We sell robot kits and parts from a catalogue to schools and university labs, and they keep asking for a stronger joint for small arms and walkers. I want a 12 V serial bus servo, sold with a bracket on its moving side and one on its fixed side. It needs 40 kg cm (3.92 N m) at stall, 1.18 N m continuous, 65 rpm unloaded, and 5 kg held at the moving bracket's far face. It must know its angle at power-up, read it to 0.1 degree and have under 1 degree of lost motion. With the bracket on and the leads plugged in, it should swing at least 100 degrees each way; the bare output should turn endlessly.

In line, with both brackets and all screw heads, keep it within 85 x 32 x 55 mm, with the 55 along the output axis, and under 160 g. The output takes standard servo horns: 25-tooth spline, 5.96 mm outside, M3 centre screw. Our kit plates bolt to the moving side with M3 on a 14 mm circle, and to the fixed side with M2.5 on 16 x 12 mm. The bus is RS485, daisy-chained, on our four-way 2.5 mm pitch leads (ground, supply, B, A), which fit Molex 5268 headers. Use is indoors and dry, but students will stall it. Our repair bench must be able to change gears or electronics with hand tools.

Plan on 2,000 a year. It sells at about $200, so try to build it for $90. We have a small machine shop and an assembly and electronics bench, and the usual outside firms for castings, mouldings, sheet metal, gears, springs, heat treatment, finishing and circuit boards.

---

Heights count from the rear face of the case; x and y count from the output axis, with the base end toward -y. Sizes are in mm.

**1. What 40 kg cm does inside a 32 mm body**
- Holding 5 kg at a bracket face 23.3 from the axis takes 49 N x 0.0233 = 1.14 N m, just inside the 1.18 continuous.
- A stall puts 3.92 / 0.0233 = 168 N on that face. Students will do this, so stall sizes the teeth and bearings.

**2. Motor and ratio**
- A bought 17 x 20 brushless coreless motor gives 4.8 mN m per A and 23,000 rpm at 12 V. It has no brushes to wear. A ratio of 23,000 / 65, about 353:1, would leave nothing for drag in the gears, so it is 335:1.
- With 0.73 passed by the train (an estimate), stall needs 3.92 / (335 x 0.73) = 16.0 mN m. That is 3.3 A, plus 0.2 A of drag.
- A worm stage loses. At 0.4 overall it would need 6.3 A, and 12 V drives only 5.5 A through 2.2 ohm.
- Three spur stages lose too. With 3.7:1 at the output, the other two need 9.5:1 each. A 95-tooth wheel in module 0.3 is 28.8 across. On the output pinion's shaft it would reach out 14.4, but the output's axis is only 11.75 away.
- So there are four stages: 38/10, 45/10, 53/10 and 37/10.

**3. Motor beside the output, encoder under it**
- Absolute angle is read at the output itself, so a magnet on the shaft's inner end faces a chip on the board. A 12-bit chip reads 360 / 4096 = 0.088 degree, and gear play doesn't affect the reading.
- A motor in line with the output loses. Board, magnet, gear and bearings take 24.1 from the board's underside to the case top, and the motor makes that 44.1. The 55 limit leaves 39.3 once discs, sheet and screw heads are taken off both ends.
- The motor therefore stands parallel, 24 from the output. The gears fold back over it, and the third wheel runs above the output gear. The case is 46.5 x 28.5 x 34.

**4. Holding the moving bracket at both ends**
- The output tooth force is 3.92 / 0.00925 = 424 N, or 451 N along the line of action. The lower bearing takes 284 N of it.
- A one-sided bracket loaded at mid-height would add 168 x 14.65 / 14.2 = 173 N. The total of 457 N exceeds the 440 N static rating of a 618/6.
- A U-shaped yoke on the horn and on a coaxial idler halves the shaft's share. The lower bearing then sees 284 + 84 x 7.15 / 14.2 = 326 N, once the idler's 0.1 of play is taken up. What the play adds is still to be worked out.
- The idler turns on a floating acetal bush over a stub on the rear cover. It carries no torque.

**5. Teeth meant to survive a stall**
- Face widths grow with the force: 1, 1.2, 3.3 and 6. The last stage is module 0.5, the others 0.3.
- Flank pressure at the output mesh is about 2,000 MPa at stall, from 75 N per mm of width on a combined radius of 0.67. All gears are therefore 16MnCr5, hobbed and case-hardened.
- Ten-tooth pinions are shifted out by 0.5 module to avoid undercut, and their wheels are shifted in by as much.
- In the three compound gears, each wheel is pressed on to its pinion's ground-down teeth, so a hob can run out past the pinion before the wheel goes on.

**6. Ball bearings only where they earn their price**
- The output has two ball bearings. The three compound gears run in six bronze bushes, which the $90 aim favours over six more small bearings.
- The worst bush is the third pinion's upper one: 264 N / (3.5 x 1.8) = 42 MPa at stall. The roof leaves it only 1.7 of depth, so its pin is 3.5 thick, against 3 below.

**7. A case that is also gearbox and heat sink**
- Three pieces of 6061-T6 are milled and anodised. Continuous torque puts 1.2² x 2.2 = 3.2 W into the winding, and the motor is screwed to the metal deck.
- At 2,000 a year, die-casting dies would be spread thinly, and the seats would still need machining.
- The middle case's gear seats and dowel holes are cut in one set-up, as are the cover's. Two dowels then carry the centre distances across the seam. They stand 3.5 proud, so they engage before the gear pins reach their upper bushes.

**8. Brackets**
- Both are 1.9 sheet in 5052-H32, laser-cut, bent twice and anodised. Both webs carry the 14 circle and the 16 x 12 pattern.
- The yoke is 21 wide, with open slots of 8.6 that slide past the 8 hub. The base bracket sits reversed, its web on the base end. It is 34.2 inside, so it can also straddle a 34 case.
- If 5 kg along the shaft presses one arm on to its disc, the arm bends at the disc's edge: 49 x 13.8 / 12.6 = 54 MPa, against a yield of about 190. If the load pulls the arm off its disc, it bends across the slot and screw holes: 49 x 23.3 / 3.6 = 317 MPa if it works alone. That direction relies on the other arm, which the idler's 0.1 of end play can let in late, and needs a load test. Before that, each arm's share must be worked out; if the pulled arm still yields, the yoke needs thicker sheet.

**9. Board, leads and students**
- One board lies under the output, cut out round the motor, with a bus socket in each long side. Three phase and five Hall leads run along the rear cover to two plugs. Nothing passes through the joint.
- Comparators open the bridge at 3.8 A. After 2 s of stall the controller falls back to the rated current. Each servo's limit is trimmed at the final test.

**Making**
- Milled: the three case pieces.
- Turned: horn and idler (6061), bushes (phosphor bronze, acetal), magnet carrier (brass). The horn is also broached.
- Turned, hobbed, hardened: all gears. The pinions' pins, the wheels' bores and the output journals are then ground, the journals to between 5.987 and 5.992. The model draws them at their nominal 6.
- Die-cut: PET insulator under the board.
- Bought: motor, bearings, shim, magnet, connectors, dowels, washer, screws.

**Assembly**
1. Press the bearings and bushes into the middle case and gear cover, and the dowels into the middle case.
2. Bond the pinion to the motor; fit the motor from the rear and screw it down from the deck.
3. Press the three wheels on to their pinions. Lay in the first gear and a picked shim. Push in the output gear with the lower inner ring backed up, then lay in the third and second gears. Grease them.
4. Push on the gear cover with the shaft's lower end on an anvil and a sleeve on the upper inner ring, so that no force crosses the balls. Fit five screws.
5. Bond in the magnet carrier. Slant the board in past the motor leads, then screw it down and plug in.
6. Close the rear cover. Test and trim.
7. Fit the horn, idler, yoke and base bracket.

**Service:** with the yoke off, four screws open the electronics. With the horn off too, five open the gears; the inner rings are a thumb-push fit on the shaft.

**Check against the brief**
The model that follows still lacks two guards for people, named under the trade-offs: a cut-out at each bus socket, and switches that short the motor's windings when power goes. Both needs are missed, and both hold up its release until their circuits and their room on the board are worked out.
- Stall 3.92 N m: to be tested. It needs 3.5 A (about 2.5 from the bus), under the 3.8 A trip, but falls short if gear friction exceeds about 0.12.
- Continuous 1.18 N m: 1.2 A in the winding; temperature to be tested.
- 65 rpm unloaded: to be tested. 23,000 / 335 = 68.6 before drag in the gears; a 40-tooth first wheel would give 65 and leave nothing for it. At 65 the motor generates 10.96 V, so 1.04 / 2.2 = 0.47 A can flow. Its own drag takes 0.2 A, which leaves the gears 0.27 x 4.8 = 1.3 mN m at the motor, and a test must show that they take no more. At 1.18 N m the speed drops to about 55.
- 5 kg at the bracket face: to be tested. It needs 1.14 N m, within the continuous rating, but depends on the temperature test and, along the shaft, on how the yoke's arms share the load, and its test.
- Angle at power-up, to 0.1 degree: met in resolution, 0.088; accuracy to be tested.
- Lost motion under 1 degree: to be tested. Tooth backlash gives 0.26; with bush play I estimate 0.5. The inner rings' play on the journals, up to 6.000 - 5.987 = 0.013, adds at most 0.08 and belongs in the test. The horn's spline could add another 0.5 if its screw lets it slip, and the sum could then pass 1. In that case the horn needs a closer spline.
- Swing of 100 degrees each way: the range is 110, but clearance to the plugged-in leads is to be tested. The web leaves 5.0 beside the case at 100 degrees and 2.3 at 110. A plate's M3 nuts, 2.4 thick, cut that to about 2.7 and 0.2, so test with them on and their screws ending flush. The bare output has no stop.
- Size: met, 74 x 28.5 x 49.8.
- Under 160 g: specified at 127 g, but my piece-by-piece estimate is about 140 g. To be weighed.
- Spline, bus sockets and the moving side's plate pattern: met, with 25 teeth at 5.96 and an M3 centre screw; two four-way 5268 sockets in parallel, for RS485; and M3 holes on a 14 circle, with nuts behind the yoke's web.
- Fixed side's plate pattern: met on the bare case. With the base bracket on, its own screws fill the 16 x 12 holes, so a plate must share them, with screws longer by its thickness. It must also fit the 30.4 flat between the bracket's bends; whether the kit plates do is still to be asked of the buyer.
- Hand-tool repair: met for swapping the electronics, but a new board needs its zero set and its current limit trimmed again. For the gears, met by grinding the journals to 5.992 at most, the smallest bore of a normal-class ring. On a journal of 6.000 that ring would be 0.008 tight, and might need a sleeve and a press. New gears need the limit trimmed too, and a new output gear its magnet bonded and zero set.
- $90: not costed. Parts, outside work and the shop's hours for 2,000 a year must be priced before release. Bushes, milled cases without dies and laser-cut brackets serve it.

**Trade-offs I accept**
- The last two meshes are meant for stalls, not running at stall torque. That they bear stalls isn't shown: flanks at their worst contact point and tooth roots must be worked out against the steel's limits, then proved by repeated stalls.
- The second wheel's press fit has the least margin, an estimated 1.85 times its stall torque at the loosest fit.
- Mounting holes end about 0.4 from the gear well and motor chamber. Through 1.9 sheet, use M2.5 x 5 at the base and x 4 elsewhere.
- A stalled servo draws about 2.5 A and the sockets carry 3 A, so a chain can't feed two stalled joints. Each socket's supply pin needs a 3 A electronic cut-out that works whichever way the current runs, before contacts and leads overheat, but lets a hard start pass, when one joint can draw its winding's full 3.5 A for an instant; the board must find room for both.
- There is no brake, so a load drops when power goes. The board needs switches that close without power and short the motor's windings through resistors whenever the bridge is shut down, so that the load sinks slowly and a stop from full speed doesn't overload the gears; test both with 1.2 kg at 100 from the axis, which turns the joint as hard as 5 kg at the bracket face but has 4.4 times the inertia. Room on the board for these switches and resistors is still to be checked. There are no seals; indoor, dry use needs none.
- The motor driver's and phase socket's lands need checking against their data sheets before boards are ordered.

design.py (build123d, millimetres) builds the pieces and their assembly, and ends with product, the parts list, where each made piece names the folder of its shop programs. Its other words: bodies: what moves as one, the first standing still; joins: how the copies of a body hold; joints: a tree, each at 0 in the pose drawn; couples: gears, screws, belts and cables; cables: drawn only; order: each copy with the way it comes from, and how far; show: about six seconds of the product at work; stands: false if it is held, hung or bolted down; mounted: what a wall, door or bench holds; yearly: how many are made in a year; spec: the ratings, loads, sizes and flows of such a product; drives: what moves each axis; tools: tool points with their payload; tolerances: datums, sizes and fits that matter, by piece. Part 1 of 2:

FILE: design.py
"""Serial bus joint servo, 12 V, 40 kg cm, with its moving yoke and its base bracket.

x and y count from the output axis, the base end lies toward -y; heights count from the rear face of the case.
"""

import functools
import math

from build123d import *


# Case
CASE_LENGTH, CASE_WIDTH, CASE_HEIGHT = 46.5, 28.5, 34
SIDE, FRONT = CASE_WIDTH / 2, 11.25
BACK = FRONT - CASE_LENGTH
REAR_SEAM, GEAR_SEAM = 4.8, 25.5
CORNER_CHAMFER, RIM_CHAMFER, LEAD_IN, EDGE_BREAK = 1, 0.3, 0.3, 0.15
SCREW_INSET = 3
CASE_SCREWS = [(x, y) for x in (SIDE - SCREW_INSET, SCREW_INSET - SIDE) for y in (FRONT - SCREW_INSET, BACK + SCREW_INSET)]
FIFTH_SCREW = (-11.7, -23.3)
SCREW_HOLE, COUNTERBORE, COUNTERBORE_DEPTH, FIFTH_COUNTERBORE_DEPTH = 2.2, 4.1, 2.5, 2
WINDOW_Y, WINDOW_LENGTH, WINDOW_HEIGHT = -5.75, 12.6, 4.9
MOUNT_ACROSS, MOUNT_RISE, MOUNT_PITCH, MOUNT_Y = 16, 12, 24, -4
MIDDLE = CASE_HEIGHT / 2
MOUNT_HIGH, MOUNT_LOW = MIDDLE + MOUNT_RISE / 2, MIDDLE - MOUNT_RISE / 2
SIDE_HOLES = [(MOUNT_Y, MOUNT_HIGH), (MOUNT_Y - MOUNT_PITCH, MOUNT_HIGH), (MOUNT_Y - MOUNT_PITCH, MOUNT_LOW)]
MOUNT_THREAD, MOUNT_COUNTERSINK = 2.5, 2.9
SIDE_THREAD_DEPTH, FRONT_THREAD_DEPTH, BASE_THREAD_DEPTH = 3.6, 3.2, 4.8
CASE_THREAD, CASE_THREAD_DEPTH = 2, 4.7
PITCHES = {1.6: 0.35, 2: 0.4, 2.5: 0.45, 3: 0.5}  # ISO metric coarse
TAP_ROOM = 1.6  # pitches of drilled hole under a thread

# Rooms in the case; a rim is the wall that a room leaves
RECESS_RIM, LIP_RIM, COVER_RIM, GEAR_RIM, BAY_RIM, BOARD_RIM, INSULATOR_RIM = 0.9, 0.95, 1.7, 1.5, 1.1, 1.8, 2
SCREW_WALL, FIFTH_BOSS, DOWEL_BOSS, OUTER_BLEND = 1.1, 1.95, 1.9, 4.2
RECESS_DEPTH, RECESS_LEAD_IN, LIP_HEIGHT = 1.2, 0.2, 1.1  # the rear cover's lip
SOCKET_LIP_GAP = WINDOW_LENGTH + 0.8  # the lip is left off under each socket
REAR_FLOOR, INSULATOR_THICKNESS = 1.1, 0.2
DOWELS = [(12, 4.6), (-4, -33)]  # ISO 2338 pins locate the gear cover, and enter it before the gears' journals do
DOWEL_D, DOWEL_LENGTH, DOWEL_DEPTH, DOWEL_CHAMFER, DOWEL_PLAY = 2, 6, 2.5, 0.2, 0.02  # m6, tight in the middle case and free in the cover
DECK, DECK_AT, DECK_SIZE, DECK_BLEND = 24.2, (2, -17.5), (20, 19), 3.5  # sunk under the first gears
DECK_UNDERSIDE, WELL_FLOOR, LOW_ROOF, HIGH_ROOF, ROOF_STEP_Y = 14.9, 19.2, 29.9, 31.3, -7.5
WELL_D, PINION_WELL_D = 19.5, 7.2
BAY_BACK, LEDGE_WALL, CHANNEL_FLOOR = -25.2, 2.3, 18.2
CHANNELS, CHANNEL_LENGTH, CHANNEL_WIDTH = [(10.3, -5), (-10.3, -12)], 17, 5.2  # lightening beside the bearing
BEARING_BORE, BEARING_D, BEARING_WIDTH, INNER_RING_D, OUTER_RING_BORE = 6, 13, 3.5, 8, 11  # ISO 15, 618/6, open
BEARING_SEAT, DECK_HOLE, SHAFT_HOLE = BEARING_D - 0.01, 11, 9  # the seat is N7

# Gear train: 38/10 x 45/10 x 53/10 x 37/10 = 335
PINION_TEETH, SHIFT, PRESSURE_ANGLE, BACKLASH = 10, 0.5, 20, 0.015
ROOT_LAND, TIP_CUT = 0.45, 0.15  # in modules; the pinions' tips are shortened to a land of 0.4, which bears the hardening
FINE_MODULE, OUTPUT_MODULE = 0.3, 0.5
FIRST_TEETH, SECOND_TEETH, THIRD_TEETH, OUTPUT_TEETH = 38, 45, 53, 37
FIRST_WHEEL, SECOND_WHEEL, THIRD_WHEEL, OUTPUT_WHEEL = (24.7, 25.7), (29.6, 30.8), (26, 29.3), (19.7, 25.7)
FINE_STUB, THIRD_STUB, THIRD_COLLAR = 3.2, 5.4, 4.4  # a wheel is pressed on to its pinion's ground-down teeth
FINE_PRESS, THIRD_PRESS = 0.02, 0.03  # the wheel's round bore is so much tight on that fluted seat; both are ground after hardening
MOTOR_AT, FIRST_BEARING_ANGLE, THIRD_BEARING_ANGLE = (0, -24), 45, 248
PIN_D, LARGE_PIN_D, ROOF_PIN_D, PIN_PLAY, END_PLAY, PIN_FILLET = 2, 3, 3.5, 0.02, 0.1, 0.2
BUSH_WALL, BUSH_PRESS, FLANGE_LEDGE, FLANGE_THICKNESS = 0.6, 0.02, 0.5, 0.3
BUSH_DEPTH, LARGE_BUSH_DEPTH, ROOF_BUSH_DEPTH, SEAT_ROOM = 1.6, 3.2, 1.7, 0.5

# Motor: brushless coreless, 17 x 20
MOTOR_D, MOTOR_LENGTH, MOTOR_FACE, CHAMBER_D = 17, 20, 21.6, 17.2
MOTOR_PILOT_D, MOTOR_PILOT_LENGTH, MOTOR_PILOT_PLAY = 5, 1.2, 0.02
MOTOR_SHAFT_D, MOTOR_FLAT, MOTOR_SHAFT_LENGTH, ROTOR_D, END_BELL, AIR_GAP = 1.5, 0.55, 4.8, 8, 3, 0.3
MOTOR_SCREW_PITCH, MOTOR_THREAD, MOTOR_THREAD_DEPTH = 10, 1.6, 3.5
MOTOR_SCREW_HOLE, MOTOR_COUNTERBORE, MOTOR_SCREW_SEAT = 1.8, 3.3, 22.6
MOTOR_SCREWS = [(MOTOR_AT[0] + way * MOTOR_SCREW_PITCH / 2, MOTOR_AT[1]) for way in (1, -1)]
LEAD_FLAT, LEAD_FLAT_HEIGHT = 7.9, 2.8  # where the leads leave the rear end bell
MOTOR_PINION, MOTOR_PINION_PLAY, MOTOR_PINION_LEAD = (23.6, 26.6), 0.03, 0.1  # bonded on the shaft's flat, which spares the motor's bearings
UNIT_GAP = 0.04  # between the fixed and the moving part of the motor and of a bearing

# Output shaft and encoder magnet
SHAFT_END, JOURNAL_TOP, SHAFT_TOP, SHOULDER_D, SHOULDER_FILLET = 15.6, 33.5, 38.8, 6.9, 0.3
SHIM_D, SHIM_THICKNESS = 8, 0.2  # the shim is picked from 0.1 to 0.3 to leave the end play
SPLINE_TEETH, SPLINE_D, SPLINE_DEPTH, SPLINE_PLAY = 25, 5.96, 0.3, 0.01  # 25T servo spline, 90 degree vees
CENTRE_THREAD, CENTRE_THREAD_DEPTH = 3, 3.8  # the thread ends inside the horn
MAGNET_D, MAGNET_THICKNESS, MAGNET_FACE, CARRIER_D = 5, 2, 12.8, 5.9  # the carrier passes through the lower bearing
STEM_D, STEM_LENGTH, STEM_HOLE_DEPTH, GLUE_GAP = 3, 3.5, 4, 0.05

# Horn and idler
DISC_D, DISC_GAP, DISC_THICKNESS, DISC_CHAMFER = 19, 0.6, 3.25, 0.2
DISC_CIRCLE, DISC_THREAD, DISC_COUNTERSINK = 14, 3, 3.3
HUB_D, HUB_TOP = 8, 39.8
HORN_PILOT, HORN_HOLE, CHIP_GROOVE_D, CHIP_GROOVE_WIDTH = 5.5, 3.2, 6.2, 0.6
IDLER_BORE, IDLER_PLAY, IDLER_BUSH_BORE, IDLER_FLANGE_D, IDLER_FLANGE = 7.2, 0.04, 6, 9.5, 0.5  # the bush floats, shut in by the washer
STUB_D, STUB_LENGTH = 5.94, 3.95
WASHER_D, WASHER_BORE, WASHER_THICKNESS = 8, 3.2, 0.5  # it laps the idler's bore
HORN_UNDERSIDE = CASE_HEIGHT + DISC_GAP

# Brackets
SHEET = 1.9
BEND_RADIUS = SHEET  # the tightest bend that this alloy bears
YOKE_WIDTH, YOKE_REACH, YOKE_SLOT, YOKE_TIP_RADIUS, YOKE_HOLE = 21, 23.3, 8.6, 2, 3.2
YOKE_INSIDE = CASE_HEIGHT + 2 * (DISC_GAP + DISC_THICKNESS)
BASE_INSIDE, BASE_DEPTH, NOTCH_WIDTH, NOTCH_DEPTH, EAR_RADIUS, NOTCH_RADIUS, EAR_HOLE = 34.2, 15.4, 12.8, 4.6, 2, 0.8, 2.5
WEB_CENTRE_HOLE, WEB_CIRCLE_HOLE, WEB_MOUNT_HOLE = HUB_D + 0.3, YOKE_HOLE, 2.7  # a web takes the horn's hub and its M3 screws

# Screws: head across, head high
CAP_HEADS = {1.6: (3, 1.6, 1.5), 2: (3.8, 2, 1.5)}  # ISO 4762, with the key's size
PAN_HEADS = {2: (4, 1.6), 2.5: (4.6, 2.1), 3: (5.2, 2.1)}
WASHER_HEAD = (6.1, 0.6)
PAN_RIM, PAN_BLEND = 0.55, 0.2  # where the crown begins, in head heights, and its blend into the rim, in head diameters

# Board and its connectors
BOARD_UNDERSIDE, BOARD_THICKNESS, BOARD_BACK, BOARD_CUTOUT, BOARD_TIP_RADIUS = 9.9, 1, -20.5, 18, 0.8
BOARD_TOP = BOARD_UNDERSIDE + BOARD_THICKNESS
BOARD_DROP, BOARD_SLANT_ALONG, BOARD_SLANT_DOWN = 5.2, 12, 15  # the board's way out of its bay, past the motor's leads
BOARD_SCREWS, BOARD_HOLE, BOARD_THREAD_DEPTH = [(-6.5, 5), (9.7, -17.2)], 2.1, 3.8  # close holes centre the encoder
SOCKET_LENGTH, SOCKET_HEIGHT, SOCKET_REACH, SOCKET_BODY, SOCKET_ROOM = 12.4, 4.9, 6.6, 5.9, 5  # Molex 5268-04A
SOCKET_WALL, SOCKET_KEY, SOCKET_SLIT, SOCKET_RIB = 0.6, 1.1, 0.3, 0.4
SOCKET_PITCH, SOCKET_PIN_D, SOCKET_PIN_DROP, SOCKET_TAIL, SOCKET_PIN_HOLE, SOCKET_X = 2.5, 0.7, 3.1, 2.2, 0.85, 6.25
PHASE_Y, HALL_Y, HEADER_WALL, PLUG_KEY, PLUG_PRESS = -11.25, -3.7, 0.4, 1.2, 0.03
PHASE_HEADER = (3, 1.7, 8.4, 5.5, 1.8)  # Hirose DF65: poles, pitch, width, depth and height
HALL_HEADER = (5, 1.2, 7.8, 4.5, 1.5)  # Molex Pico-EZmate
PHASE_WIRE, HALL_WIRE, PHASE_EXIT, HALL_EXIT = 1, 0.5, 2.75, 1.95

LIFT = DISC_GAP + DISC_THICKNESS + SHEET + PAN_HEADS[3][1]  # the rear face over the floor
STANDING = (Align.CENTER, Align.CENTER, Align.MIN)
HANGING = (Align.CENTER, Align.CENTER, Align.MAX)


def polar(r, angle, centre=(0, 0)):
    return centre[0] + r * math.cos(math.radians(angle)), centre[1] + r * math.sin(math.radians(angle))


def heading(a, b):
    return math.degrees(math.atan2(b[1] - a[1], b[0] - a[0]))


def centres(module, teeth):
    return module * (teeth + PINION_TEETH) / 2


def shift_of(teeth):
    """Pinions are shifted out, and wheels in by as much."""
    return SHIFT if teeth == PINION_TEETH else -SHIFT


def tip_d(module, teeth):
    return module * (teeth + 2 + 2 * shift_of(teeth) - 2 * TIP_CUT * (teeth == PINION_TEETH))


def root_d(module, teeth):
    return module * (teeth - 2.5 + 2 * shift_of(teeth))


def apex(a, to_a, b, to_b):
    """The point at these distances from a and b, to the right of the way from a to b."""
    base = math.dist(a, b)
    return polar(to_a, heading(a, b) - math.degrees(math.acos((to_a**2 + base**2 - to_b**2) / (2 * to_a * base))), a)


def meshed(wheel_at, wheel_turn, teeth, pinion_at):
    """The turn at which a pinion's teeth stand in the gaps of its wheel."""
    way = heading(wheel_at, pinion_at)
    return (way + 180 - (180 - (way - wheel_turn) * teeth) / PINION_TEETH) % (360 / PINION_TEETH)


FIRST_AT = polar(centres(FINE_MODULE, FIRST_TEETH), FIRST_BEARING_ANGLE, MOTOR_AT)
THIRD_AT = polar(centres(OUTPUT_MODULE, OUTPUT_TEETH), THIRD_BEARING_ANGLE)
SECOND_AT = apex(THIRD_AT, centres(FINE_MODULE, THIRD_TEETH), FIRST_AT, centres(FINE_MODULE, SECOND_TEETH))
THIRD_TURN = meshed((0, 0), 0, OUTPUT_TEETH, THIRD_AT)
SECOND_TURN = meshed(THIRD_AT, THIRD_TURN, THIRD_TEETH, SECOND_AT)
FIRST_TURN = meshed(SECOND_AT, SECOND_TURN, SECOND_TEETH, FIRST_AT)
MOTOR_TURN = meshed(FIRST_AT, FIRST_TURN, FIRST_TEETH, MOTOR_AT)

# Shafts from the bottom up: (diameter, from height, to height). Each compound gear's pin is one with its pinion, and its lead-in stands past the bush.
DECK_THRUST, WELL_THRUST = DECK + FLANGE_THICKNESS + END_PLAY, WELL_FLOOR + FLANGE_THICKNESS + END_PLAY
ROOF_THRUST = HIGH_ROOF - FLANGE_THICKNESS - END_PLAY
DECK_PIN, ROOF_PIN = (PIN_D - PIN_PLAY, DECK - BUSH_DEPTH - LEAD_IN, DECK_THRUST), (PIN_D - PIN_PLAY, ROOF_THRUST, HIGH_ROOF + BUSH_DEPTH + LEAD_IN)
FINE_TIP = tip_d(FINE_MODULE, PINION_TEETH)
FIRST_STEPS = [DECK_PIN, (FINE_STUB, DECK_THRUST, FIRST_WHEEL[1]), (FINE_TIP, FIRST_WHEEL[1], ROOF_THRUST), ROOF_PIN]
SECOND_STEPS = [DECK_PIN, (FINE_TIP, DECK_THRUST, SECOND_WHEEL[0]), (FINE_STUB, SECOND_WHEEL[0], ROOF_THRUST), ROOF_PIN]
THIRD_STEPS = [(LARGE_PIN_D - PIN_PLAY, WELL_FLOOR - LARGE_BUSH_DEPTH - LEAD_IN, WELL_THRUST), (tip_d(OUTPUT_MODULE, PINION_TEETH), WELL_THRUST, THIRD_WHEEL[0]),
               (THIRD_STUB, *THIRD_WHEEL), (THIRD_COLLAR, THIRD_WHEEL[1], ROOF_THRUST), (ROOF_PIN_D - PIN_PLAY, ROOF_THRUST, HIGH_ROOF + ROOF_BUSH_DEPTH + LEAD_IN)]
LOWER_SHOULDER, UPPER_SHOULDER = WELL_FLOOR + SHIM_THICKNESS, LOW_ROOF - END_PLAY
OUTPUT_STEPS = [(BEARING_BORE, SHAFT_END, LOWER_SHOULDER), (SHOULDER_D, LOWER_SHOULDER, UPPER_SHOULDER), (BEARING_BORE, UPPER_SHOULDER, JOURNAL_TOP),
                (SPLINE_D, JOURNAL_TOP, SHAFT_TOP)]

# Tapped mounting holes of the middle case: (mouth, way in, thread depth)
MOUNT_HOLES = [((side * SIDE, y, z), (-side, 0, 0), SIDE_THREAD_DEPTH) for side in (1, -1) for y, z in SIDE_HOLES]
MOUNT_HOLES += [((side * MOUNT_ACROSS / 2, FRONT, MOUNT_HIGH), (0, -1, 0), FRONT_THREAD_DEPTH) for side in (1, -1)]
BASE_SCREWS = [(side * MOUNT_ACROSS / 2, z) for side in (1, -1) for z in (MOUNT_HIGH, MOUNT_LOW)]
MOUNT_HOLES += [((x, BACK, z), (0, 1, 0), BASE_THREAD_DEPTH) for x, z in BASE_SCREWS]
DISC_HOLES = [polar(DISC_CIRCLE / 2, 90 * k) for k in range(4)]
WEB_HOLES = [(0, 0, WEB_CENTRE_HOLE), *[(x, z, WEB_CIRCLE_HOLE) for x, z in DISC_HOLES], *[(x, z - MIDDLE, WEB_MOUNT_HOLE) for x, z in BASE_SCREWS]]
ARM_HOLES = DISC_HOLES[:3]
EAR_HOLES = [(side * (SIDE - SCREW_INSET), SCREW_INSET - BASE_DEPTH) for side in (1, -1)]
SOCKET_PINS = [SOCKET_PITCH * (k - 1.5) for k in range(4)]


# Outlines

def rounded(corners):
    """A polygon through corners (x, y, radius)."""
    with BuildSketch() as outline:
        Polygon(*[corner[:2] for corner in corners], align=None)
        for x, y, radius in corners:
            if radius:
                fillet(outline.vertices().sort_by_distance((x, y, 0))[0], radius)
    return outline.sketch


def case_outline():
    with BuildSketch() as outline:
        with Locations((0, (FRONT + BACK) / 2)):
            Rectangle(CASE_WIDTH, CASE_LENGTH)
        chamfer(outline.vertices(), CORNER_CHAMFER)
    return outline.sketch


def corner_cut(rim):
    """The legs of the diagonal by which a room steps round a corner screw."""
    return (SCREW_WALL + rim) * math.sqrt(2) + 2 * (SCREW_INSET - rim)


def room_corners(rim, back=None, ledges=False):
    """A room that leaves a wall of rim and steps round the corner screws; back ends it square. ledges: it leaves seats for the board's two screws."""
    half, r, cut = SIDE - rim, OUTER_BLEND - rim, corner_cut(rim)
    top, bottom = FRONT - rim, BACK + rim
    left = half + top + BOARD_SCREWS[0][0] - BOARD_SCREWS[0][1] + LEDGE_WALL * math.sqrt(2) if ledges else cut
    corners = [(half, top - cut, r), (half - cut, top, r), (left - half, top, r), (-half, top - left, r)]
    if ledges:
        x, y = BOARD_SCREWS[1][0] - LEDGE_WALL, BOARD_SCREWS[1][1] + LEDGE_WALL
        return corners + [(-half, back, r), (x, back, r), (x, y, LEDGE_WALL), (half, y, r)]
    if back is not None:
        return corners + [(-half, back, r), (half, back, r)]
    return corners + [(-half, bottom + cut, r), (cut - half, bottom, r), (half - cut, bottom, r), (half, bottom + cut, r)]


def room(rim, **how):
    return rounded(room_corners(rim, **how))


def gear_room(front=None):
    """The gear cover's room, which steps round its five screws and both dowels; front ends it square."""
    half, r, cut = SIDE - GEAR_RIM, OUTER_BLEND - GEAR_RIM, corner_cut(GEAR_RIM)
    top, heel, back = FRONT - GEAR_RIM, BACK + GEAR_RIM + cut, DOWELS[1][1] + DOWEL_BOSS
    slant, slope, x = sum(DOWELS[0]) - DOWEL_BOSS * math.sqrt(2), sum(FIFTH_SCREW) + FIFTH_BOSS * math.sqrt(2), FIFTH_SCREW[0] + FIFTH_BOSS
    if front is None:
        corners = [(half, slant - half, r), (slant - top, top, r), (cut - half, top, r), (-half, top - cut, r)]
    else:
        corners = [(half, front, r), (-half, front, r)]
    return rounded(corners + [(-half, slope + half, r), (x, slope - x, FIFTH_BOSS), (x, back, r), (half + back - heel, back, r), (half, heel, r)])


def deck_outline():
    with BuildSketch() as outline:
        with Locations(DECK_AT):
            RectangleRounded(*DECK_SIZE, DECK_BLEND)
    return outline.sketch


def lightening_channel(place):
    with BuildSketch() as slot:
        with Locations(place):
            SlotOverall(CHANNEL_LENGTH, CHANNEL_WIDTH, rotation=90)
    return slot.sketch


def board_outline():
    with BuildSketch() as outline:
        add(room(BOARD_RIM, back=BOARD_BACK))
        with Locations(MOTOR_AT):
            Circle(BOARD_CUTOUT / 2, mode=Mode.SUBTRACT)
        fillet(outline.vertices().group_by(Axis.Y)[0].sort_by(Axis.X)[1:3], BOARD_TIP_RADIUS)
    return outline.sketch


def arm_outline():
    """An arm of the yoke: round about the axis, and slotted to slide past the horn's hub."""
    with BuildSketch() as outline:
        Circle(YOKE_WIDTH / 2)
        Rectangle(YOKE_WIDTH, YOKE_REACH, align=(Align.CENTER, Align.MIN))
        SlotCenterPoint((0, -YOKE_WIDTH / 2), (0, 0), YOKE_SLOT, mode=Mode.SUBTRACT)
        fillet(outline.vertices().group_by(Axis.Y)[0], YOKE_TIP_RADIUS)
    return outline.sketch


def leg_outline():
    """A leg of the base bracket, with its two ears."""
    right = [(NOTCH_WIDTH / 2, NOTCH_DEPTH - BASE_DEPTH, NOTCH_RADIUS), (NOTCH_WIDTH / 2, -BASE_DEPTH, EAR_RADIUS), (SIDE, -BASE_DEPTH, EAR_RADIUS), (SIDE, 0, 0)]
    return rounded(right + [(-x, y, r) for x, y, r in reversed(right)])


def channel(inside, web):
    """The section of a U that opens toward -y, with the outer face of its web at y = web."""
    length = 2 * CASE_LENGTH
    with BuildSketch(Plane.YZ) as section:
        with Locations((web - length / 2, 0)):
            RectangleRounded(length, inside + 2 * SHEET, BEND_RADIUS + SHEET)
            RectangleRounded(length - 2 * SHEET, inside, BEND_RADIUS, mode=Mode.SUBTRACT)
    return section.sketch


def half_tooth(module, teeth, r):
    """Half the angle that an involute tooth takes at radius r."""
    angle, pitch_r = math.radians(PRESSURE_ANGLE), module * teeth / 2
    thickness = module * (math.pi / 2 + 2 * shift_of(teeth) * math.tan(angle)) - BACKLASH
    roll = math.acos(min(1, pitch_r * math.cos(angle) / r))
    return math.degrees(thickness / (2 * pitch_r) + math.tan(angle) - angle - math.tan(roll) + roll)


@functools.cache
def gear_outline(module, teeth, beyond=0):
    """Spur teeth, the first on +x; beyond runs them on past the tip circle."""
    root, tip = root_d(module, teeth) / 2, tip_d(module, teeth) / 2 + beyond
    form = max(root + 0.6 * module, module * teeth / 2 * math.cos(math.radians(PRESSURE_ANGLE)))
    flank = [(r, half_tooth(module, teeth, r)) for r in (form + (tip - form) * (k / 4) ** 1.5 for k in range(5))]
    foot, land, toe = flank[0][1], flank[-1][1], (180 - math.degrees(ROOT_LAND)) / teeth
    with BuildSketch() as tooth:
        with BuildLine():
            for side in (-1, 1):
                Spline(*[polar(r, side * half) for r, half in flank])
                Bezier(polar(form, side * foot), polar(root + module / 10, side * foot), polar(root, side * toe))
            CenterArc((0, 0), tip, -land, 2 * land)
            Polyline(polar(root, toe), polar(root - module, 0), polar(root, -toe))
        make_face()
    with BuildSketch() as outline:
        Circle(root)
        with PolarLocations(0, teeth):
            add(tooth.sketch)
    return outline.sketch


def serration(play=0):
    """Corners of the 25T spline, with a vee on +x."""
    tip, root = SPLINE_D / 2 + play, SPLINE_D / 2 - SPLINE_DEPTH + play * math.sqrt(2)
    half = 45 - math.degrees(math.asin(root * math.sqrt(0.5) / tip))
    return [polar(r, 360 * k / SPLINE_TEETH + angle) for k in range(SPLINE_TEETH) for r, angle in ((tip, -half), (root, 0), (tip, half))]


def flatted_bore():
    """The motor pinion's broached D bore, with its flat toward +x."""
    with BuildSketch() as bore:
        Circle((MOTOR_SHAFT_D + MOTOR_PINION_PLAY) / 2)
        with Locations((MOTOR_FLAT + MOTOR_PINION_PLAY / 2, 0)):
            Rectangle(MOTOR_SHAFT_D, MOTOR_SHAFT_D, align=(Align.MIN, Align.CENTER), mode=Mode.SUBTRACT)
    return bore.sketch


def level(height):
    return Plane.XY.offset(height)


def tap_drill(thread):
    return round(thread - PITCHES[thread], 2)


def drilled_depth(thread, depth):
    return round(depth + TAP_ROOM * PITCHES[thread], 1)


def point_length(d):
    return d / 2 / math.tan(math.radians(59))


@functools.cache
def tapped(thread, depth, countersink=0):
    """The room of a blind tapped hole, down from its mouth."""
    drill, drilled = tap_drill(thread), drilled_depth(thread, depth)
    with BuildPart() as hole:
        Cylinder(thread / 2, depth, align=HANGING)
        Cylinder(drill / 2, drilled, align=HANGING)
        with Locations((0, 0, -drilled)):
            Cone(0, drill / 2, point_length(drill), align=HANGING)
        if countersink:
            Cone(0, countersink / 2, countersink / 2, align=HANGING)
    return hole.part


@functools.cache
def seat(d, depth, lead=LEAD_IN):
    """The room of a flat-bottomed bore with a lead-in, down from its mouth."""
    with BuildPart() as bore:
        Cylinder(d / 2, depth, align=HANGING)
        Cone(d / 2, d / 2 + lead, lead, align=HANGING)
    return bore.part


def bush_seat(pin, depth):
    return seat(pin + 2 * BUSH_WALL, depth + SEAT_ROOM, EDGE_BREAK)


def from_below(places, height):
    """Places for a hole that goes up into a face which looks down."""
    return [Location((x, y, height), (180, 0, 0)) for x, y in places]


def from_above(places, height):
    return [Location((x, y, height)) for x, y in places]


def rims(part, height, d):
    """The circular edges of that diameter at that height."""
    return part.edges().filter_by(GeomType.CIRCLE).filter_by(lambda e: abs(e.radius - d / 2) < 1e-4 and abs(e.center().Z - height) < 1e-4)


def stepped(steps, lead):
    """A turned shaft standing on its lower end, with both ends chamfered."""
    foot = steps[0][1]
    with BuildPart() as shaft:
        for d, low, high in steps:
            with Locations((0, 0, low - foot)):
                Cylinder(d / 2, high - low, align=STANDING)
        chamfer(rims(shaft, 0, steps[0][0]) + rims(shaft, steps[-1][2] - foot, steps[-1][0]), lead)
    return shaft.part


# Case

def make_gear_cover():
    with BuildPart() as cover:
        extrude(level(GEAR_SEAM) * case_outline(), CASE_HEIGHT - GEAR_SEAM)
        chamfer(cover.edges().group_by(Axis.Z)[-1], RIM_CHAMFER)
        extrude(level(GEAR_SEAM) * gear_room(), LOW_ROOF - GEAR_SEAM, mode=Mode.SUBTRACT)
        extrude(level(LOW_ROOF) * gear_room(ROOF_STEP_Y), HIGH_ROOF - LOW_ROOF, mode=Mode.SUBTRACT)
        with Locations(*from_below([(0, 0)], LOW_ROOF)):
            add(seat(BEARING_SEAT, BEARING_WIDTH), mode=Mode.SUBTRACT)
            Hole(SHAFT_HOLE / 2)
        with Locations(*from_below([FIRST_AT, SECOND_AT], HIGH_ROOF)):
            add(bush_seat(PIN_D, BUSH_DEPTH), mode=Mode.SUBTRACT)
        with Locations(*from_below([THIRD_AT], HIGH_ROOF)):
            add(bush_seat(ROOF_PIN_D, ROOF_BUSH_DEPTH), mode=Mode.SUBTRACT)
        with Locations(*from_below(DOWELS, GEAR_SEAM)):
            add(seat(DOWEL_D + DOWEL_PLAY, DOWEL_LENGTH - DOWEL_DEPTH + 2 * SEAT_ROOM), mode=Mode.SUBTRACT)
        with Locations(*from_above(CASE_SCREWS, CASE_HEIGHT)):
            CounterBoreHole(SCREW_HOLE / 2, COUNTERBORE / 2, COUNTERBORE_DEPTH)
        with Locations((*FIFTH_SCREW, CASE_HEIGHT)):
            CounterBoreHole(SCREW_HOLE / 2, COUNTERBORE / 2, FIFTH_COUNTERBORE_DEPTH)
    return cover.part


def make_middle_case():
    with BuildPart() as case:
        extrude(level(REAR_SEAM) * case_outline(), GEAR_SEAM - REAR_SEAM)
        # Gear deck
        extrude(level(DECK) * deck_outline(), GEAR_SEAM - DECK, mode=Mode.SUBTRACT)
        with BuildSketch(level(WELL_FLOOR)):
            Circle(WELL_D / 2)
            with Locations(THIRD_AT):
                Circle(PINION_WELL_D / 2)
        extrude(amount=GEAR_SEAM - WELL_FLOOR, mode=Mode.SUBTRACT)
        with Locations((0, 0, WELL_FLOOR)):
            add(seat(BEARING_SEAT, BEARING_WIDTH), mode=Mode.SUBTRACT)
            Hole(DECK_HOLE / 2)
        with Locations(*from_above([FIRST_AT, SECOND_AT], DECK)):
            add(bush_seat(PIN_D, BUSH_DEPTH), mode=Mode.SUBTRACT)
        with Locations((*THIRD_AT, WELL_FLOOR)):
            add(bush_seat(LARGE_PIN_D, LARGE_BUSH_DEPTH), mode=Mode.SUBTRACT)
        with Locations(*from_above(DOWELS, GEAR_SEAM)):
            add(seat(DOWEL_D, DOWEL_DEPTH + SEAT_ROOM), mode=Mode.SUBTRACT)
        # Board bay and socket windows
        extrude(level(REAR_SEAM) * room(RECESS_RIM), RECESS_DEPTH, mode=Mode.SUBTRACT)
        chamfer(case.faces().sort_by(Axis.Z)[0].inner_wires()[0].edges(), RECESS_LEAD_IN)
        extrude(level(REAR_SEAM) * room(BAY_RIM, back=BAY_BACK), BOARD_TOP - REAR_SEAM, mode=Mode.SUBTRACT)
        extrude(level(BOARD_TOP) * room(BAY_RIM, back=BAY_BACK, ledges=True), DECK_UNDERSIDE - BOARD_TOP, mode=Mode.SUBTRACT)
        for place in CHANNELS:
            extrude(level(DECK_UNDERSIDE) * lightening_channel(place), CHANNEL_FLOOR - DECK_UNDERSIDE, mode=Mode.SUBTRACT)
        with Locations((0, WINDOW_Y, REAR_SEAM)):
            Box(CASE_WIDTH, WINDOW_LENGTH, WINDOW_HEIGHT, align=STANDING, mode=Mode.SUBTRACT)
        # Motor chamber
        with Locations((*MOTOR_AT, REAR_SEAM)):
            Cylinder(CHAMBER_D / 2, MOTOR_FACE - REAR_SEAM, align=STANDING, mode=Mode.SUBTRACT)
        with Locations(*from_below([MOTOR_AT], MOTOR_FACE)):
            add(seat(MOTOR_PILOT_D, DECK - MOTOR_FACE), mode=Mode.SUBTRACT)
        with Locations(*from_above(MOTOR_SCREWS, DECK)):
            CounterBoreHole(MOTOR_SCREW_HOLE / 2, MOTOR_COUNTERBORE / 2, DECK - MOTOR_SCREW_SEAT, DECK - MOTOR_FACE)
        # Tapped holes
        with Locations(*from_above([*CASE_SCREWS, FIFTH_SCREW], GEAR_SEAM), *from_below(CASE_SCREWS, REAR_SEAM)):
            add(tapped(CASE_THREAD, CASE_THREAD_DEPTH), mode=Mode.SUBTRACT)
        with Locations(*from_below(BOARD_SCREWS, BOARD_TOP)):
            add(tapped(CASE_THREAD, BOARD_THREAD_DEPTH), mode=Mode.SUBTRACT)
        for mouth, way, depth in MOUNT_HOLES:
            with Locations(Plane(mouth, z_dir=-Vector(way))):
                add(tapped(MOUNT_THREAD, depth, MOUNT_COUNTERSINK), mode=Mode.SUBTRACT)
    return case.part


def make_rear_cover():
    with BuildPart() as cover:
        extrude(case_outline(), REAR_SEAM)
        chamfer(cover.edges().group_by(Axis.Z)[0], RIM_CHAMFER)
        extrude(level(REAR_SEAM) * room(LIP_RIM), LIP_HEIGHT, dir=(0, 0, 1))
        chamfer(cover.edges().group_by(Axis.Z)[-1], LEAD_IN)
        with Locations((0, WINDOW_Y, REAR_SEAM)):
            Box(CASE_WIDTH, SOCKET_LIP_GAP, RECESS_DEPTH, align=STANDING, mode=Mode.SUBTRACT)
        extrude(level(REAR_FLOOR) * room(COVER_RIM), REAR_SEAM, mode=Mode.SUBTRACT)
        Cylinder(STUB_D / 2, STUB_LENGTH, align=HANGING)
        chamfer(rims(cover, -STUB_LENGTH, STUB_D), LEAD_IN)
        Hole(CENTRE_THREAD / 2)
        with Locations(*from_below(CASE_SCREWS, 0)):
            CounterBoreHole(SCREW_HOLE / 2, COUNTERBORE / 2, COUNTERBORE_DEPTH)
    return cover.part


def make_insulator():
    with BuildPart() as film:
        extrude(room(INSULATOR_RIM), INSULATOR_THICKNESS)
    return film.part


# Gear train

def pinion(steps, module):
    (lower_d, foot, lower_root), (upper_d, upper_root, top) = steps[0], steps[-1]
    with BuildPart() as shaft:
        add(stepped(steps, LEAD_IN))
        fillet(rims(shaft, lower_root - foot, lower_d) + rims(shaft, upper_root - foot, upper_d), PIN_FILLET)
        extrude(gear_outline(module, PINION_TEETH, BACKLASH), top - foot, mode=Mode.INTERSECT)
    return shaft.part


def wheel(teeth, heights, stub, press):
    """A wheel with the face that seats on its pinion at z = 0."""
    width = heights[1] - heights[0]
    with BuildPart() as blank:
        extrude(gear_outline(FINE_MODULE, teeth), width)
        with Locations(*from_below([(0, 0)], 0)):
            CounterSinkHole((stub - press) / 2, (stub + LEAD_IN) / 2, counter_sink_angle=90)
    return blank.part


def make_motor_pinion():
    with BuildPart() as gear:
        with BuildSketch():
            add(gear_outline(FINE_MODULE, PINION_TEETH))
            add(flatted_bore(), mode=Mode.SUBTRACT)
        extrude(amount=MOTOR_PINION[1] - MOTOR_PINION[0])
        Cone(MOTOR_SHAFT_D / 2 + MOTOR_PINION_LEAD, 0, MOTOR_SHAFT_D / 2 + MOTOR_PINION_LEAD, align=STANDING, mode=Mode.SUBTRACT)
    return gear.part


def make_first_pinion():
    return pinion(FIRST_STEPS, FINE_MODULE)


def make_second_pinion():
    return pinion(SECOND_STEPS, FINE_MODULE)


def make_third_pinion():
    return pinion(THIRD_STEPS, OUTPUT_MODULE)


def make_first_wheel():
    return wheel(FIRST_TEETH, FIRST_WHEEL, FINE_STUB, FINE_PRESS)


def make_second_wheel():
    return wheel(SECOND_TEETH, SECOND_WHEEL, FINE_STUB, FINE_PRESS)


def make_third_wheel():
    return wheel(THIRD_TEETH, THIRD_WHEEL, THIRD_STUB, THIRD_PRESS)


def spline_vee():
    """The room of the vee on +x. Under the horn it runs out on a ramp, so that the shaft needs no groove."""
    root, depth, run_out = SPLINE_D / 2 - SPLINE_DEPTH, 1.1 * SPLINE_DEPTH, Vector(SPLINE_DEPTH, 0, JOURNAL_TOP - HORN_UNDERSIDE)
    with BuildPart() as vee:
        with BuildSketch() as section:
            Polygon((root, 0), (root + depth, -depth), (root + depth, depth), align=None)
        extrude(section.sketch, SHAFT_TOP - HORN_UNDERSIDE)
        extrude(section.sketch, run_out.length, dir=run_out)
    return vee.part


def make_output_gear():
    with BuildPart() as shaft:
        add(stepped(OUTPUT_STEPS, LEAD_IN))
        fillet(rims(shaft, UPPER_SHOULDER - SHAFT_END, BEARING_BORE), EDGE_BREAK)
        extrude(level(OUTPUT_WHEEL[0] - SHAFT_END) * gear_outline(OUTPUT_MODULE, OUTPUT_TEETH), OUTPUT_WHEEL[1] - OUTPUT_WHEEL[0])
        fillet(rims(shaft, OUTPUT_WHEEL[1] - SHAFT_END, SHOULDER_D), SHOULDER_FILLET)
        vee = spline_vee()
        with Locations((0, 0, HORN_UNDERSIDE - SHAFT_END)), PolarLocations(0, SPLINE_TEETH):
            add(vee, mode=Mode.SUBTRACT)
        with Locations((0, 0, SHAFT_TOP - SHAFT_END)):
            add(tapped(CENTRE_THREAD, CENTRE_THREAD_DEPTH, DISC_COUNTERSINK), mode=Mode.SUBTRACT)
        with Locations(*from_below([(0, 0)], 0)):
            add(seat(STEM_D, STEM_HOLE_DEPTH), mode=Mode.SUBTRACT)
    return shaft.part


def bush(bore, outside, depth, flange_d, flange, lead):
    """A flanged bush; its flange stands on z = 0, and its body goes down into the seat."""
    with BuildPart() as sleeve:
        Cylinder(flange_d / 2, flange, align=STANDING)
        Cylinder(outside / 2, depth, align=HANGING)
        Hole(bore / 2)
        chamfer(rims(sleeve, -depth, outside), LEAD_IN)
        chamfer(rims(sleeve, flange, bore), lead)
    return sleeve.part


def pin_bush_sizes(pin, depth):
    return pin, pin + 2 * BUSH_WALL + BUSH_PRESS, depth, pin + 2 * (BUSH_WALL + FLANGE_LEDGE), FLANGE_THICKNESS, PIN_FILLET


PIN_BUSH, LARGE_BUSH, ROOF_BUSH = pin_bush_sizes(PIN_D, BUSH_DEPTH), pin_bush_sizes(LARGE_PIN_D, LARGE_BUSH_DEPTH), pin_bush_sizes(ROOF_PIN_D, ROOF_BUSH_DEPTH)
IDLER_BUSH = (IDLER_BUSH_BORE, IDLER_BORE - IDLER_PLAY, DISC_THICKNESS, IDLER_FLANGE_D, IDLER_FLANGE, EDGE_BREAK)


def make_pin_bush():
    return bush(*PIN_BUSH)


def make_large_bush():
    return bush(*LARGE_BUSH)


def make_roof_bush():
    return bush(*ROOF_BUSH)


def make_idler_bush():
    return bush(*IDLER_BUSH)


def make_magnet_carrier():
    height = SHAFT_END - MAGNET_FACE
    with BuildPart() as carrier:
        Cylinder(CARRIER_D / 2, height, align=HANGING)
        Cylinder((STEM_D - GLUE_GAP) / 2, STEM_LENGTH, align=STANDING)
        chamfer(rims(carrier, STEM_LENGTH, STEM_D - GLUE_GAP), LEAD_IN)
        with Locations(*from_below([(0, 0)], -height)):
            add(seat(MAGNET_D + 2 * GLUE_GAP, MAGNET_THICKNESS, EDGE_BREAK), mode=Mode.SUBTRACT)
    return carrier.part


# Horn, idler and brackets

def disc():
    with BuildPart() as plate:
        Cylinder(DISC_D / 2, DISC_THICKNESS, align=STANDING)
        chamfer(plate.edges().filter_by(GeomType.CIRCLE), DISC_CHAMFER)
        with Locations(*from_above(DISC_HOLES, DISC_THICKNESS)):
            CounterSinkHole(DISC_THREAD / 2, DISC_COUNTERSINK / 2, counter_sink_angle=90)
    return plate.part


def make_horn():
    height, socket = HUB_TOP - HORN_UNDERSIDE, SHAFT_TOP - HORN_UNDERSIDE
    with BuildPart() as horn:
        add(disc())
        Cylinder(HUB_D / 2, height, align=STANDING)
        chamfer(rims(horn, height, HUB_D), DISC_CHAMFER)
        Hole(HORN_HOLE / 2)
        with Locations(*from_below([(0, 0)], 0)):
            add(seat(HORN_PILOT, socket), mode=Mode.SUBTRACT)
        with Locations((0, 0, socket)):
            Cylinder(CHIP_GROOVE_D / 2, CHIP_GROOVE_WIDTH, align=HANGING, mode=Mode.SUBTRACT)
        with BuildSketch():
            Polygon(*serration(SPLINE_PLAY), align=None)
        extrude(amount=socket, mode=Mode.SUBTRACT)
    return horn.part


def make_idler():
    with BuildPart() as idler:
        add(disc())
        with Locations(*from_below([(0, 0)], 0)):
            add(seat(IDLER_BORE, DISC_THICKNESS), mode=Mode.SUBTRACT)
    return idler.part


def bracket(inside, web, outline, holes, hole_d):
    """A bent U with the standard hole pattern in its web."""
    with BuildPart() as u:
        extrude(channel(inside, web), CASE_WIDTH, both=True)
        extrude(outline, inside, both=True, mode=Mode.INTERSECT)
        with Locations(*holes):
            Hole(hole_d / 2)
        with BuildSketch(Plane.XZ.offset(-web)):
            for x, z, d in WEB_HOLES:
                with Locations((x, z)):
                    Circle(d / 2)
        extrude(amount=SHEET, mode=Mode.SUBTRACT)
    return u.part


def make_yoke():
    return bracket(YOKE_INSIDE, YOKE_REACH, arm_outline(), ARM_HOLES, YOKE_HOLE)


def make_base_bracket():
    return bracket(BASE_INSIDE, 0, leg_outline(), EAR_HOLES, EAR_HOLE)


def make_board():
    with BuildPart() as board:
        extrude(board_outline(), BOARD_THICKNESS)
        with Locations(*BOARD_SCREWS):
            Hole(BOARD_HOLE / 2)
        with Locations(*[(side * SOCKET_X, WINDOW_Y + y) for side in (1, -1) for y in SOCKET_PINS]):
            Hole(SOCKET_PIN_HOLE / 2)
    return board.part


# Bought parts

def make_motor_stator():
    """Can, winding and end bells, with the face that is screwed to the deck at z = 0."""
    with BuildPart() as stator:
        Cylinder(MOTOR_D / 2, MOTOR_LENGTH, align=HANGING)
        chamfer(stator.edges().filter_by(GeomType.CIRCLE), LEAD_IN)
        Cylinder((MOTOR_PILOT_D - MOTOR_PILOT_PLAY) / 2, MOTOR_PILOT_LENGTH, align=STANDING)
        with Locations((0, LEAD_FLAT, -MOTOR_LENGTH)):
            Box(MOTOR_D, MOTOR_D, LEAD_FLAT_HEIGHT, align=(Align.CENTER, Align.MIN, Align.MIN), mode=Mode.SUBTRACT)
        with Locations((0, 0, -MOTOR_LENGTH / 2)):
            Cylinder(ROTOR_D / 2 + AIR_GAP, MOTOR_LENGTH - 2 * END_BELL - 1, mode=Mode.SUBTRACT)
        Hole((MOTOR_SHAFT_D + UNIT_GAP) / 2)
        with GridLocations(MOTOR_SCREW_PITCH, 0, 2, 1):
            Hole(MOTOR_THREAD / 2, MOTOR_THREAD_DEPTH)
    return stator.part


def make_motor_rotor():
    with BuildPart() as rotor:
        with Locations((0, 0, MOTOR_SHAFT_LENGTH)):
            Cylinder(MOTOR_SHAFT_D / 2, MOTOR_SHAFT_LENGTH + MOTOR_LENGTH - 1, align=HANGING)
        with Locations((0, 0, -MOTOR_LENGTH / 2)):
            Cylinder(ROTOR_D / 2, MOTOR_LENGTH - 2 * END_BELL - 1 - 2 * UNIT_GAP)
        with Locations((MOTOR_FLAT, 0, MOTOR_PINION[0] - MOTOR_FACE)):
            Box(MOTOR_SHAFT_D, MOTOR_SHAFT_D, MOTOR_SHAFT_LENGTH, align=(Align.MIN, Align.CENTER, Align.MIN), mode=Mode.SUBTRACT)
    return rotor.part


def ring(outside, bore, height):
    with BuildPart() as part:
        Cylinder(outside / 2, height, align=STANDING)
        Hole(bore / 2)
    return part.part


def make_bearing_outer_ring():
    """The outer ring, with its balls and their cage as one ring that stands back from the faces."""
    with BuildPart() as outer:
        add(ring(BEARING_D, OUTER_RING_BORE, BEARING_WIDTH))
        chamfer(rims(outer, 0, BEARING_D) + rims(outer, BEARING_WIDTH, BEARING_D), EDGE_BREAK)
        with Locations((0, 0, LEAD_IN)):
            add(ring(OUTER_RING_BORE, INNER_RING_D + UNIT_GAP, BEARING_WIDTH - 2 * LEAD_IN))
    return outer.part


def make_bearing_inner_ring():
    with BuildPart() as inner:
        add(ring(INNER_RING_D, BEARING_BORE, BEARING_WIDTH))
        chamfer(rims(inner, 0, BEARING_BORE) + rims(inner, BEARING_WIDTH, BEARING_BORE), EDGE_BREAK)
    return inner.part


def make_shim():
    return ring(SHIM_D, BEARING_BORE + END_PLAY, SHIM_THICKNESS)


def make_washer():
    return ring(WASHER_D, WASHER_BORE, WASHER_THICKNESS)


def make_dowel():
    return stepped([(DOWEL_D, 0, DOWEL_LENGTH)], DOWEL_CHAMFER)


def make_magnet():
    with BuildPart() as magnet:
        Cylinder(MAGNET_D / 2, MAGNET_THICKNESS, align=STANDING)
        chamfer(magnet.edges().filter_by(GeomType.CIRCLE), EDGE_BREAK)
    return magnet.part


def make_bus_socket():
    """It hangs under the board, with its row of tails on the y axis and its mouth toward +x."""
    half, inner = SOCKET_LENGTH / 2, SOCKET_LENGTH / 2 - SOCKET_WALL
    floor, key = SOCKET_WALL - SOCKET_HEIGHT, SOCKET_KEY - SOCKET_WALL / 2
    mouth = Plane.YZ.offset(SOCKET_REACH)
    with BuildPart() as socket:
        with BuildSketch(mouth):
            Polygon((half, 0), (-half, 0), (-half, -SOCKET_HEIGHT), (half - SOCKET_KEY, -SOCKET_HEIGHT), (half, SOCKET_KEY - SOCKET_HEIGHT), align=None)
        extrude(amount=-SOCKET_BODY)
        with BuildSketch(mouth):
            Polygon((inner, -SOCKET_WALL), (-inner, -SOCKET_WALL), (-inner, floor), (inner - key, floor), (inner, floor + key), align=None)
            with Locations((0, floor)), GridLocations(SOCKET_PITCH, 0, 3, 1):
                RegularPolygon(SOCKET_RIB, 4, mode=Mode.SUBTRACT)
            with Locations((0, -SOCKET_HEIGHT / 3)):
                Rectangle(SOCKET_LENGTH, SOCKET_SLIT)
        extrude(amount=-SOCKET_ROOM, mode=Mode.SUBTRACT)
        with BuildSketch(Plane.YZ.offset(-SOCKET_PIN_D / 2)):
            with Locations(*[(y, -SOCKET_PIN_DROP) for y in SOCKET_PINS]):
                Circle(SOCKET_PIN_D / 2)
        extrude(amount=SOCKET_REACH - SOCKET_WALL / 2)
        with Locations(*[(0, y, -SOCKET_PIN_DROP) for y in SOCKET_PINS]):
            Cylinder((SOCKET_PIN_D - GLUE_GAP) / 2, SOCKET_PIN_DROP + SOCKET_TAIL, align=STANDING)
    return socket.part

def plug(sizes, press=PLUG_PRESS):
    """A flat wire-to-board plug with a key on one side; its wires leave toward +y."""
    *_, width, depth, height = sizes
    width += press - 2 * HEADER_WALL
    with BuildPart() as housing:
        with BuildSketch(level(-HEADER_WALL)):
            with Locations((0, HEADER_WALL / 2)):
                Rectangle(width, depth - HEADER_WALL)
            with Locations((width / 2, 0)):
                Rectangle(2 * HEADER_WALL, PLUG_KEY)
        extrude(amount=HEADER_WALL - height)
    return housing.part


def header(sizes):
    with BuildPart() as housing:
        Box(*sizes[2:], align=HANGING)
        add(plug(sizes, 0), mode=Mode.SUBTRACT)
    return housing.part


def make_phase_socket():
    return header(PHASE_HEADER)


def make_hall_socket():
    return header(HALL_HEADER)


def make_phase_plug():
    return plug(PHASE_HEADER)


def make_hall_plug():
    return plug(HALL_HEADER)


def shank(thread, length):
    with BuildPart() as part:
        Cylinder(thread / 2, length, align=HANGING)
        chamfer(rims(part, -length, thread), 0.6 * PITCHES[thread])
    return part.part


def cap_screw(thread, length):
    d, height, key = CAP_HEADS[thread]
    with BuildPart() as screw:
        Cylinder(d / 2, height, align=STANDING)
        chamfer(rims(screw, height, d), thread / 10)
        with BuildSketch(level(height)):
            RegularPolygon(key / 2, 6, major_radius=False)
        extrude(amount=-0.55 * height, mode=Mode.SUBTRACT)
        add(shank(thread, length))
    return screw.part


def pan_screw(thread, length, washer=None):
    d, height = PAN_HEADS[thread]
    with BuildPart() as screw:
        with BuildSketch(Plane.XZ) as section:
            with BuildLine():
                Polyline((0, height), (0, 0), (d / 2, 0), (d / 2, PAN_RIM * height))
                TangentArc((0, height), (d / 2, PAN_RIM * height), tangent=(1, 0))
            make_face()
            fillet(section.vertices().sort_by_distance((d / 2, height, 0))[0], PAN_BLEND * d)
        revolve(axis=Axis.Z)
        for plane in (Plane.XZ, Plane.YZ):
            with BuildSketch(plane):
                Polygon((0.3 * d, height), (-0.3 * d, height), (-0.1 * d, 0.25 * height), (0.1 * d, 0.25 * height), align=None)
            extrude(amount=thread / 8, both=True, mode=Mode.SUBTRACT)
        if washer:
            add(ring(washer[0], d / 2, washer[1]))
        add(shank(thread, length))
    return screw.part


COVER_SCREW, REAR_SCREW, MOTOR_SCREW, BOARD_SCREW = (2, 10), (2, 6), (1.6, 4), (2, 4)  # thread and length
HORN_SCREW, DISC_SCREW, BASE_SCREW = (3, 4), (3, 5), (2.5, 5)  # thread and length


def make_cover_screw():
    return cap_screw(*COVER_SCREW)


def make_rear_screw():
    return cap_screw(*REAR_SCREW)


def make_motor_screw():
    return cap_screw(*MOTOR_SCREW)


def make_board_screw():
    return pan_screw(*BOARD_SCREW)


def make_horn_screw():
    return pan_screw(*HORN_SCREW)


def make_disc_screw():
    return pan_screw(*DISC_SCREW)


def make_base_screw():
    return pan_screw(*BASE_SCREW, WASHER_HEAD)


def up(place, height, turn=0):
    return Location((*place, LIFT + height), (0, 0, turn))


def down(place, height, turn=0):
    return up(place, height, turn) * Rotation(180, 0, 0)


AXIS = (0, 0)
YOKE_SCREWS = DISC_HOLES[::2]
ARM_FACE = YOKE_INSIDE / 2 + SHEET

if __name__ == "__main__":
    outer_ring, inner_ring, pin_bush, bus_socket = make_bearing_outer_ring(), make_bearing_inner_ring(), make_pin_bush(), make_bus_socket()
    cover_screw, rear_screw, motor_screw, board_screw = make_cover_screw(), make_rear_screw(), make_motor_screw(), make_board_screw()
    disc_screw, base_screw, dowel = make_disc_screw(), make_base_screw(), make_dowel()
    assembly = Compound(children=[
        up(AXIS, 0) * make_middle_case(),  # Middle case-1
        up(AXIS, 0) * make_gear_cover(),  # Gear cover-1
        up(AXIS, 0) * make_rear_cover(),  # Rear cover-1
        *[up(place, GEAR_SEAM - DOWEL_DEPTH) * dowel for place in DOWELS],  # Dowel
        *[up(place, CASE_HEIGHT - COUNTERBORE_DEPTH) * cover_screw for place in CASE_SCREWS],  # Cover screw
        up(FIFTH_SCREW, CASE_HEIGHT - FIFTH_COUNTERBORE_DEPTH) * cover_screw,  # Cover screw-5
        *[down(place, COUNTERBORE_DEPTH) * rear_screw for place in CASE_SCREWS],  # Rear screw
        up(AXIS, REAR_FLOOR) * make_insulator(),  # Insulator-1
        up(MOTOR_AT, MOTOR_FACE) * make_motor_stator(),  # Motor stator-1
        up(MOTOR_AT, MOTOR_FACE, MOTOR_TURN) * make_motor_rotor(),  # Motor rotor-1
        up(MOTOR_AT, MOTOR_PINION[0], MOTOR_TURN) * make_motor_pinion(),  # Motor pinion-1
        *[up(place, MOTOR_SCREW_SEAT) * motor_screw for place in MOTOR_SCREWS],  # Motor screw
        up(FIRST_AT, FIRST_STEPS[0][1], FIRST_TURN) * make_first_pinion(),  # First pinion-1
        down(FIRST_AT, FIRST_WHEEL[1], FIRST_TURN) * make_first_wheel(),  # First wheel-1
        up(SECOND_AT, SECOND_STEPS[0][1], SECOND_TURN) * make_second_pinion(),  # Second pinion-1
        up(SECOND_AT, SECOND_WHEEL[0], SECOND_TURN) * make_second_wheel(),  # Second wheel-1
        up(THIRD_AT, THIRD_STEPS[0][1], THIRD_TURN) * make_third_pinion(),  # Third pinion-1
        up(THIRD_AT, THIRD_WHEEL[0], THIRD_TURN) * make_third_wheel(),  # Third wheel-1
        *[up(place, DECK) * pin_bush for place in (FIRST_AT, SECOND_AT)],  # Pin bush
        *[down(place, HIGH_ROOF) * pin_bush for place in (FIRST_AT, SECOND_AT)],  # Pin bush
        up(THIRD_AT, WELL_FLOOR) * make_large_bush(),  # Large bush-1
        down(THIRD_AT, HIGH_ROOF) * make_roof_bush(),  # Roof bush-1
        up(AXIS, SHAFT_END) * make_output_gear(),  # Output gear-1
        *[up(AXIS, height) * outer_ring for height in (WELL_FLOOR - BEARING_WIDTH, LOW_ROOF)],  # Bearing outer ring
        *[up(AXIS, height) * inner_ring for height in (WELL_FLOOR - BEARING_WIDTH, LOW_ROOF)],  # Bearing inner ring
        up(AXIS, WELL_FLOOR) * make_shim(),  # Shim-1
        up(AXIS, SHAFT_END) * make_magnet_carrier(),  # Magnet carrier-1
        up(AXIS, MAGNET_FACE) * make_magnet(),  # Magnet-1
        up(AXIS, BOARD_UNDERSIDE) * make_board(),  # Board-1
        *[down(place, BOARD_UNDERSIDE) * board_screw for place in BOARD_SCREWS],  # Board screw
        *[up((side * SOCKET_X, WINDOW_Y), BOARD_UNDERSIDE, 90 - 90 * side) * bus_socket for side in (1, -1)],  # Bus socket
        up((0, PHASE_Y), BOARD_UNDERSIDE) * make_phase_socket(),  # Phase socket-1
        up((0, PHASE_Y), BOARD_UNDERSIDE) * make_phase_plug(),  # Phase plug-1
        up((0, HALL_Y), BOARD_UNDERSIDE) * make_hall_socket(),  # Hall socket-1
        up((0, HALL_Y), BOARD_UNDERSIDE) * make_hall_plug(),  # Hall plug-1
        up(AXIS, HORN_UNDERSIDE) * make_horn(),  # Horn-1
        up(AXIS, HUB_TOP) * make_horn_screw(),  # Horn screw-1
        down(AXIS, -DISC_GAP) * make_idler(),  # Idler-1
        up(AXIS, -DISC_GAP) * make_idler_bush(),  # Idler bush-1
        down(AXIS, -STUB_LENGTH) * make_washer(),  # Idler washer-1
        up(AXIS, MIDDLE) * make_yoke(),  # Yoke-1
        *[up(place, MIDDLE + ARM_FACE) * disc_screw for place in YOKE_SCREWS],  # Disc screw
        *[down(place, MIDDLE - ARM_FACE) * disc_screw for place in YOKE_SCREWS],  # Disc screw
        down(AXIS, -STUB_LENGTH - WASHER_THICKNESS) * disc_screw,  # Disc screw-5
        up((0, BACK), MIDDLE) * make_base_bracket(),  # Base bracket-1
        *[up((x, BACK - SHEET), z) * Rotation(90, 0, 0) * base_screw for x, z in BASE_SCREWS],  # Base screw
    ])


def copies(name, *numbers):
    return [f"{name}-{n}" for n in numbers]


def made(name, material, finish):
    return {name: {"folder": name.lower().replace(" ", "_"), "material": material, "finish": finish}}


def male(thread, length):
    return [{"male": True, "d": thread, "pitch": PITCHES[thread], "from": [0, 0, 0], "to": [0, 0, -length]}]


def hinge(name, body, place, height):
    return {"name": name, "type": "hinge", "on": "case", "moves": body, "at": [*place, LIFT + height], "axis": [0, 0, 1]}


def put(names, way, travel=12):
    return {"put": names, "from": way, "travel": travel}


def leads(sizes, socket_y, exit_height, d, colours):
    """Wires from the motor's rear end along the rear cover, and round a half turn into their plug."""
    poles, pitch, _, depth, height = sizes
    plug_y, plug_z = socket_y + depth / 2, LIFT + BOARD_UNDERSIDE - (height + HEADER_WALL) / 2
    low = LIFT + exit_height
    r = (plug_z - low) / 2
    return [{"d": d, "finish": f"{colour} plastic", "through": [
        ["case", [x, MOTOR_AT[1] + LEAD_FLAT, low], [0, 1, 0]], ["case", [x, plug_y, low], [0, 1, 0]],
        ["case", [x, plug_y + r, low + r], [0, 0, 1]], ["case", [x, plug_y, plug_z], [0, -1, 0]]]}
        for x, colour in zip((pitch * (k - (poles - 1) / 2) for k in range(poles)), colours)]


ALUMINIUM, SHEET_ALLOY, GEAR_STEEL, BRONZE = "aluminium 6061-T6", "aluminium 5052-H32", "case-hardening steel 16MnCr5", "phosphor bronze"
ANODISED = "#2a2a2e anodised"
MOTOR = "brushless coreless motor 17 x 20 with Hall sensors, 12 V 10 W, 23000 rpm, 2.2 ohm, 4.8 mN m per A"
BEARING = "ball bearing 618/6, open, 6 x 13 x 3.5, static rating 440 N"
ABOVE, BELOW = [0, 0, 1], [0, 0, -1]
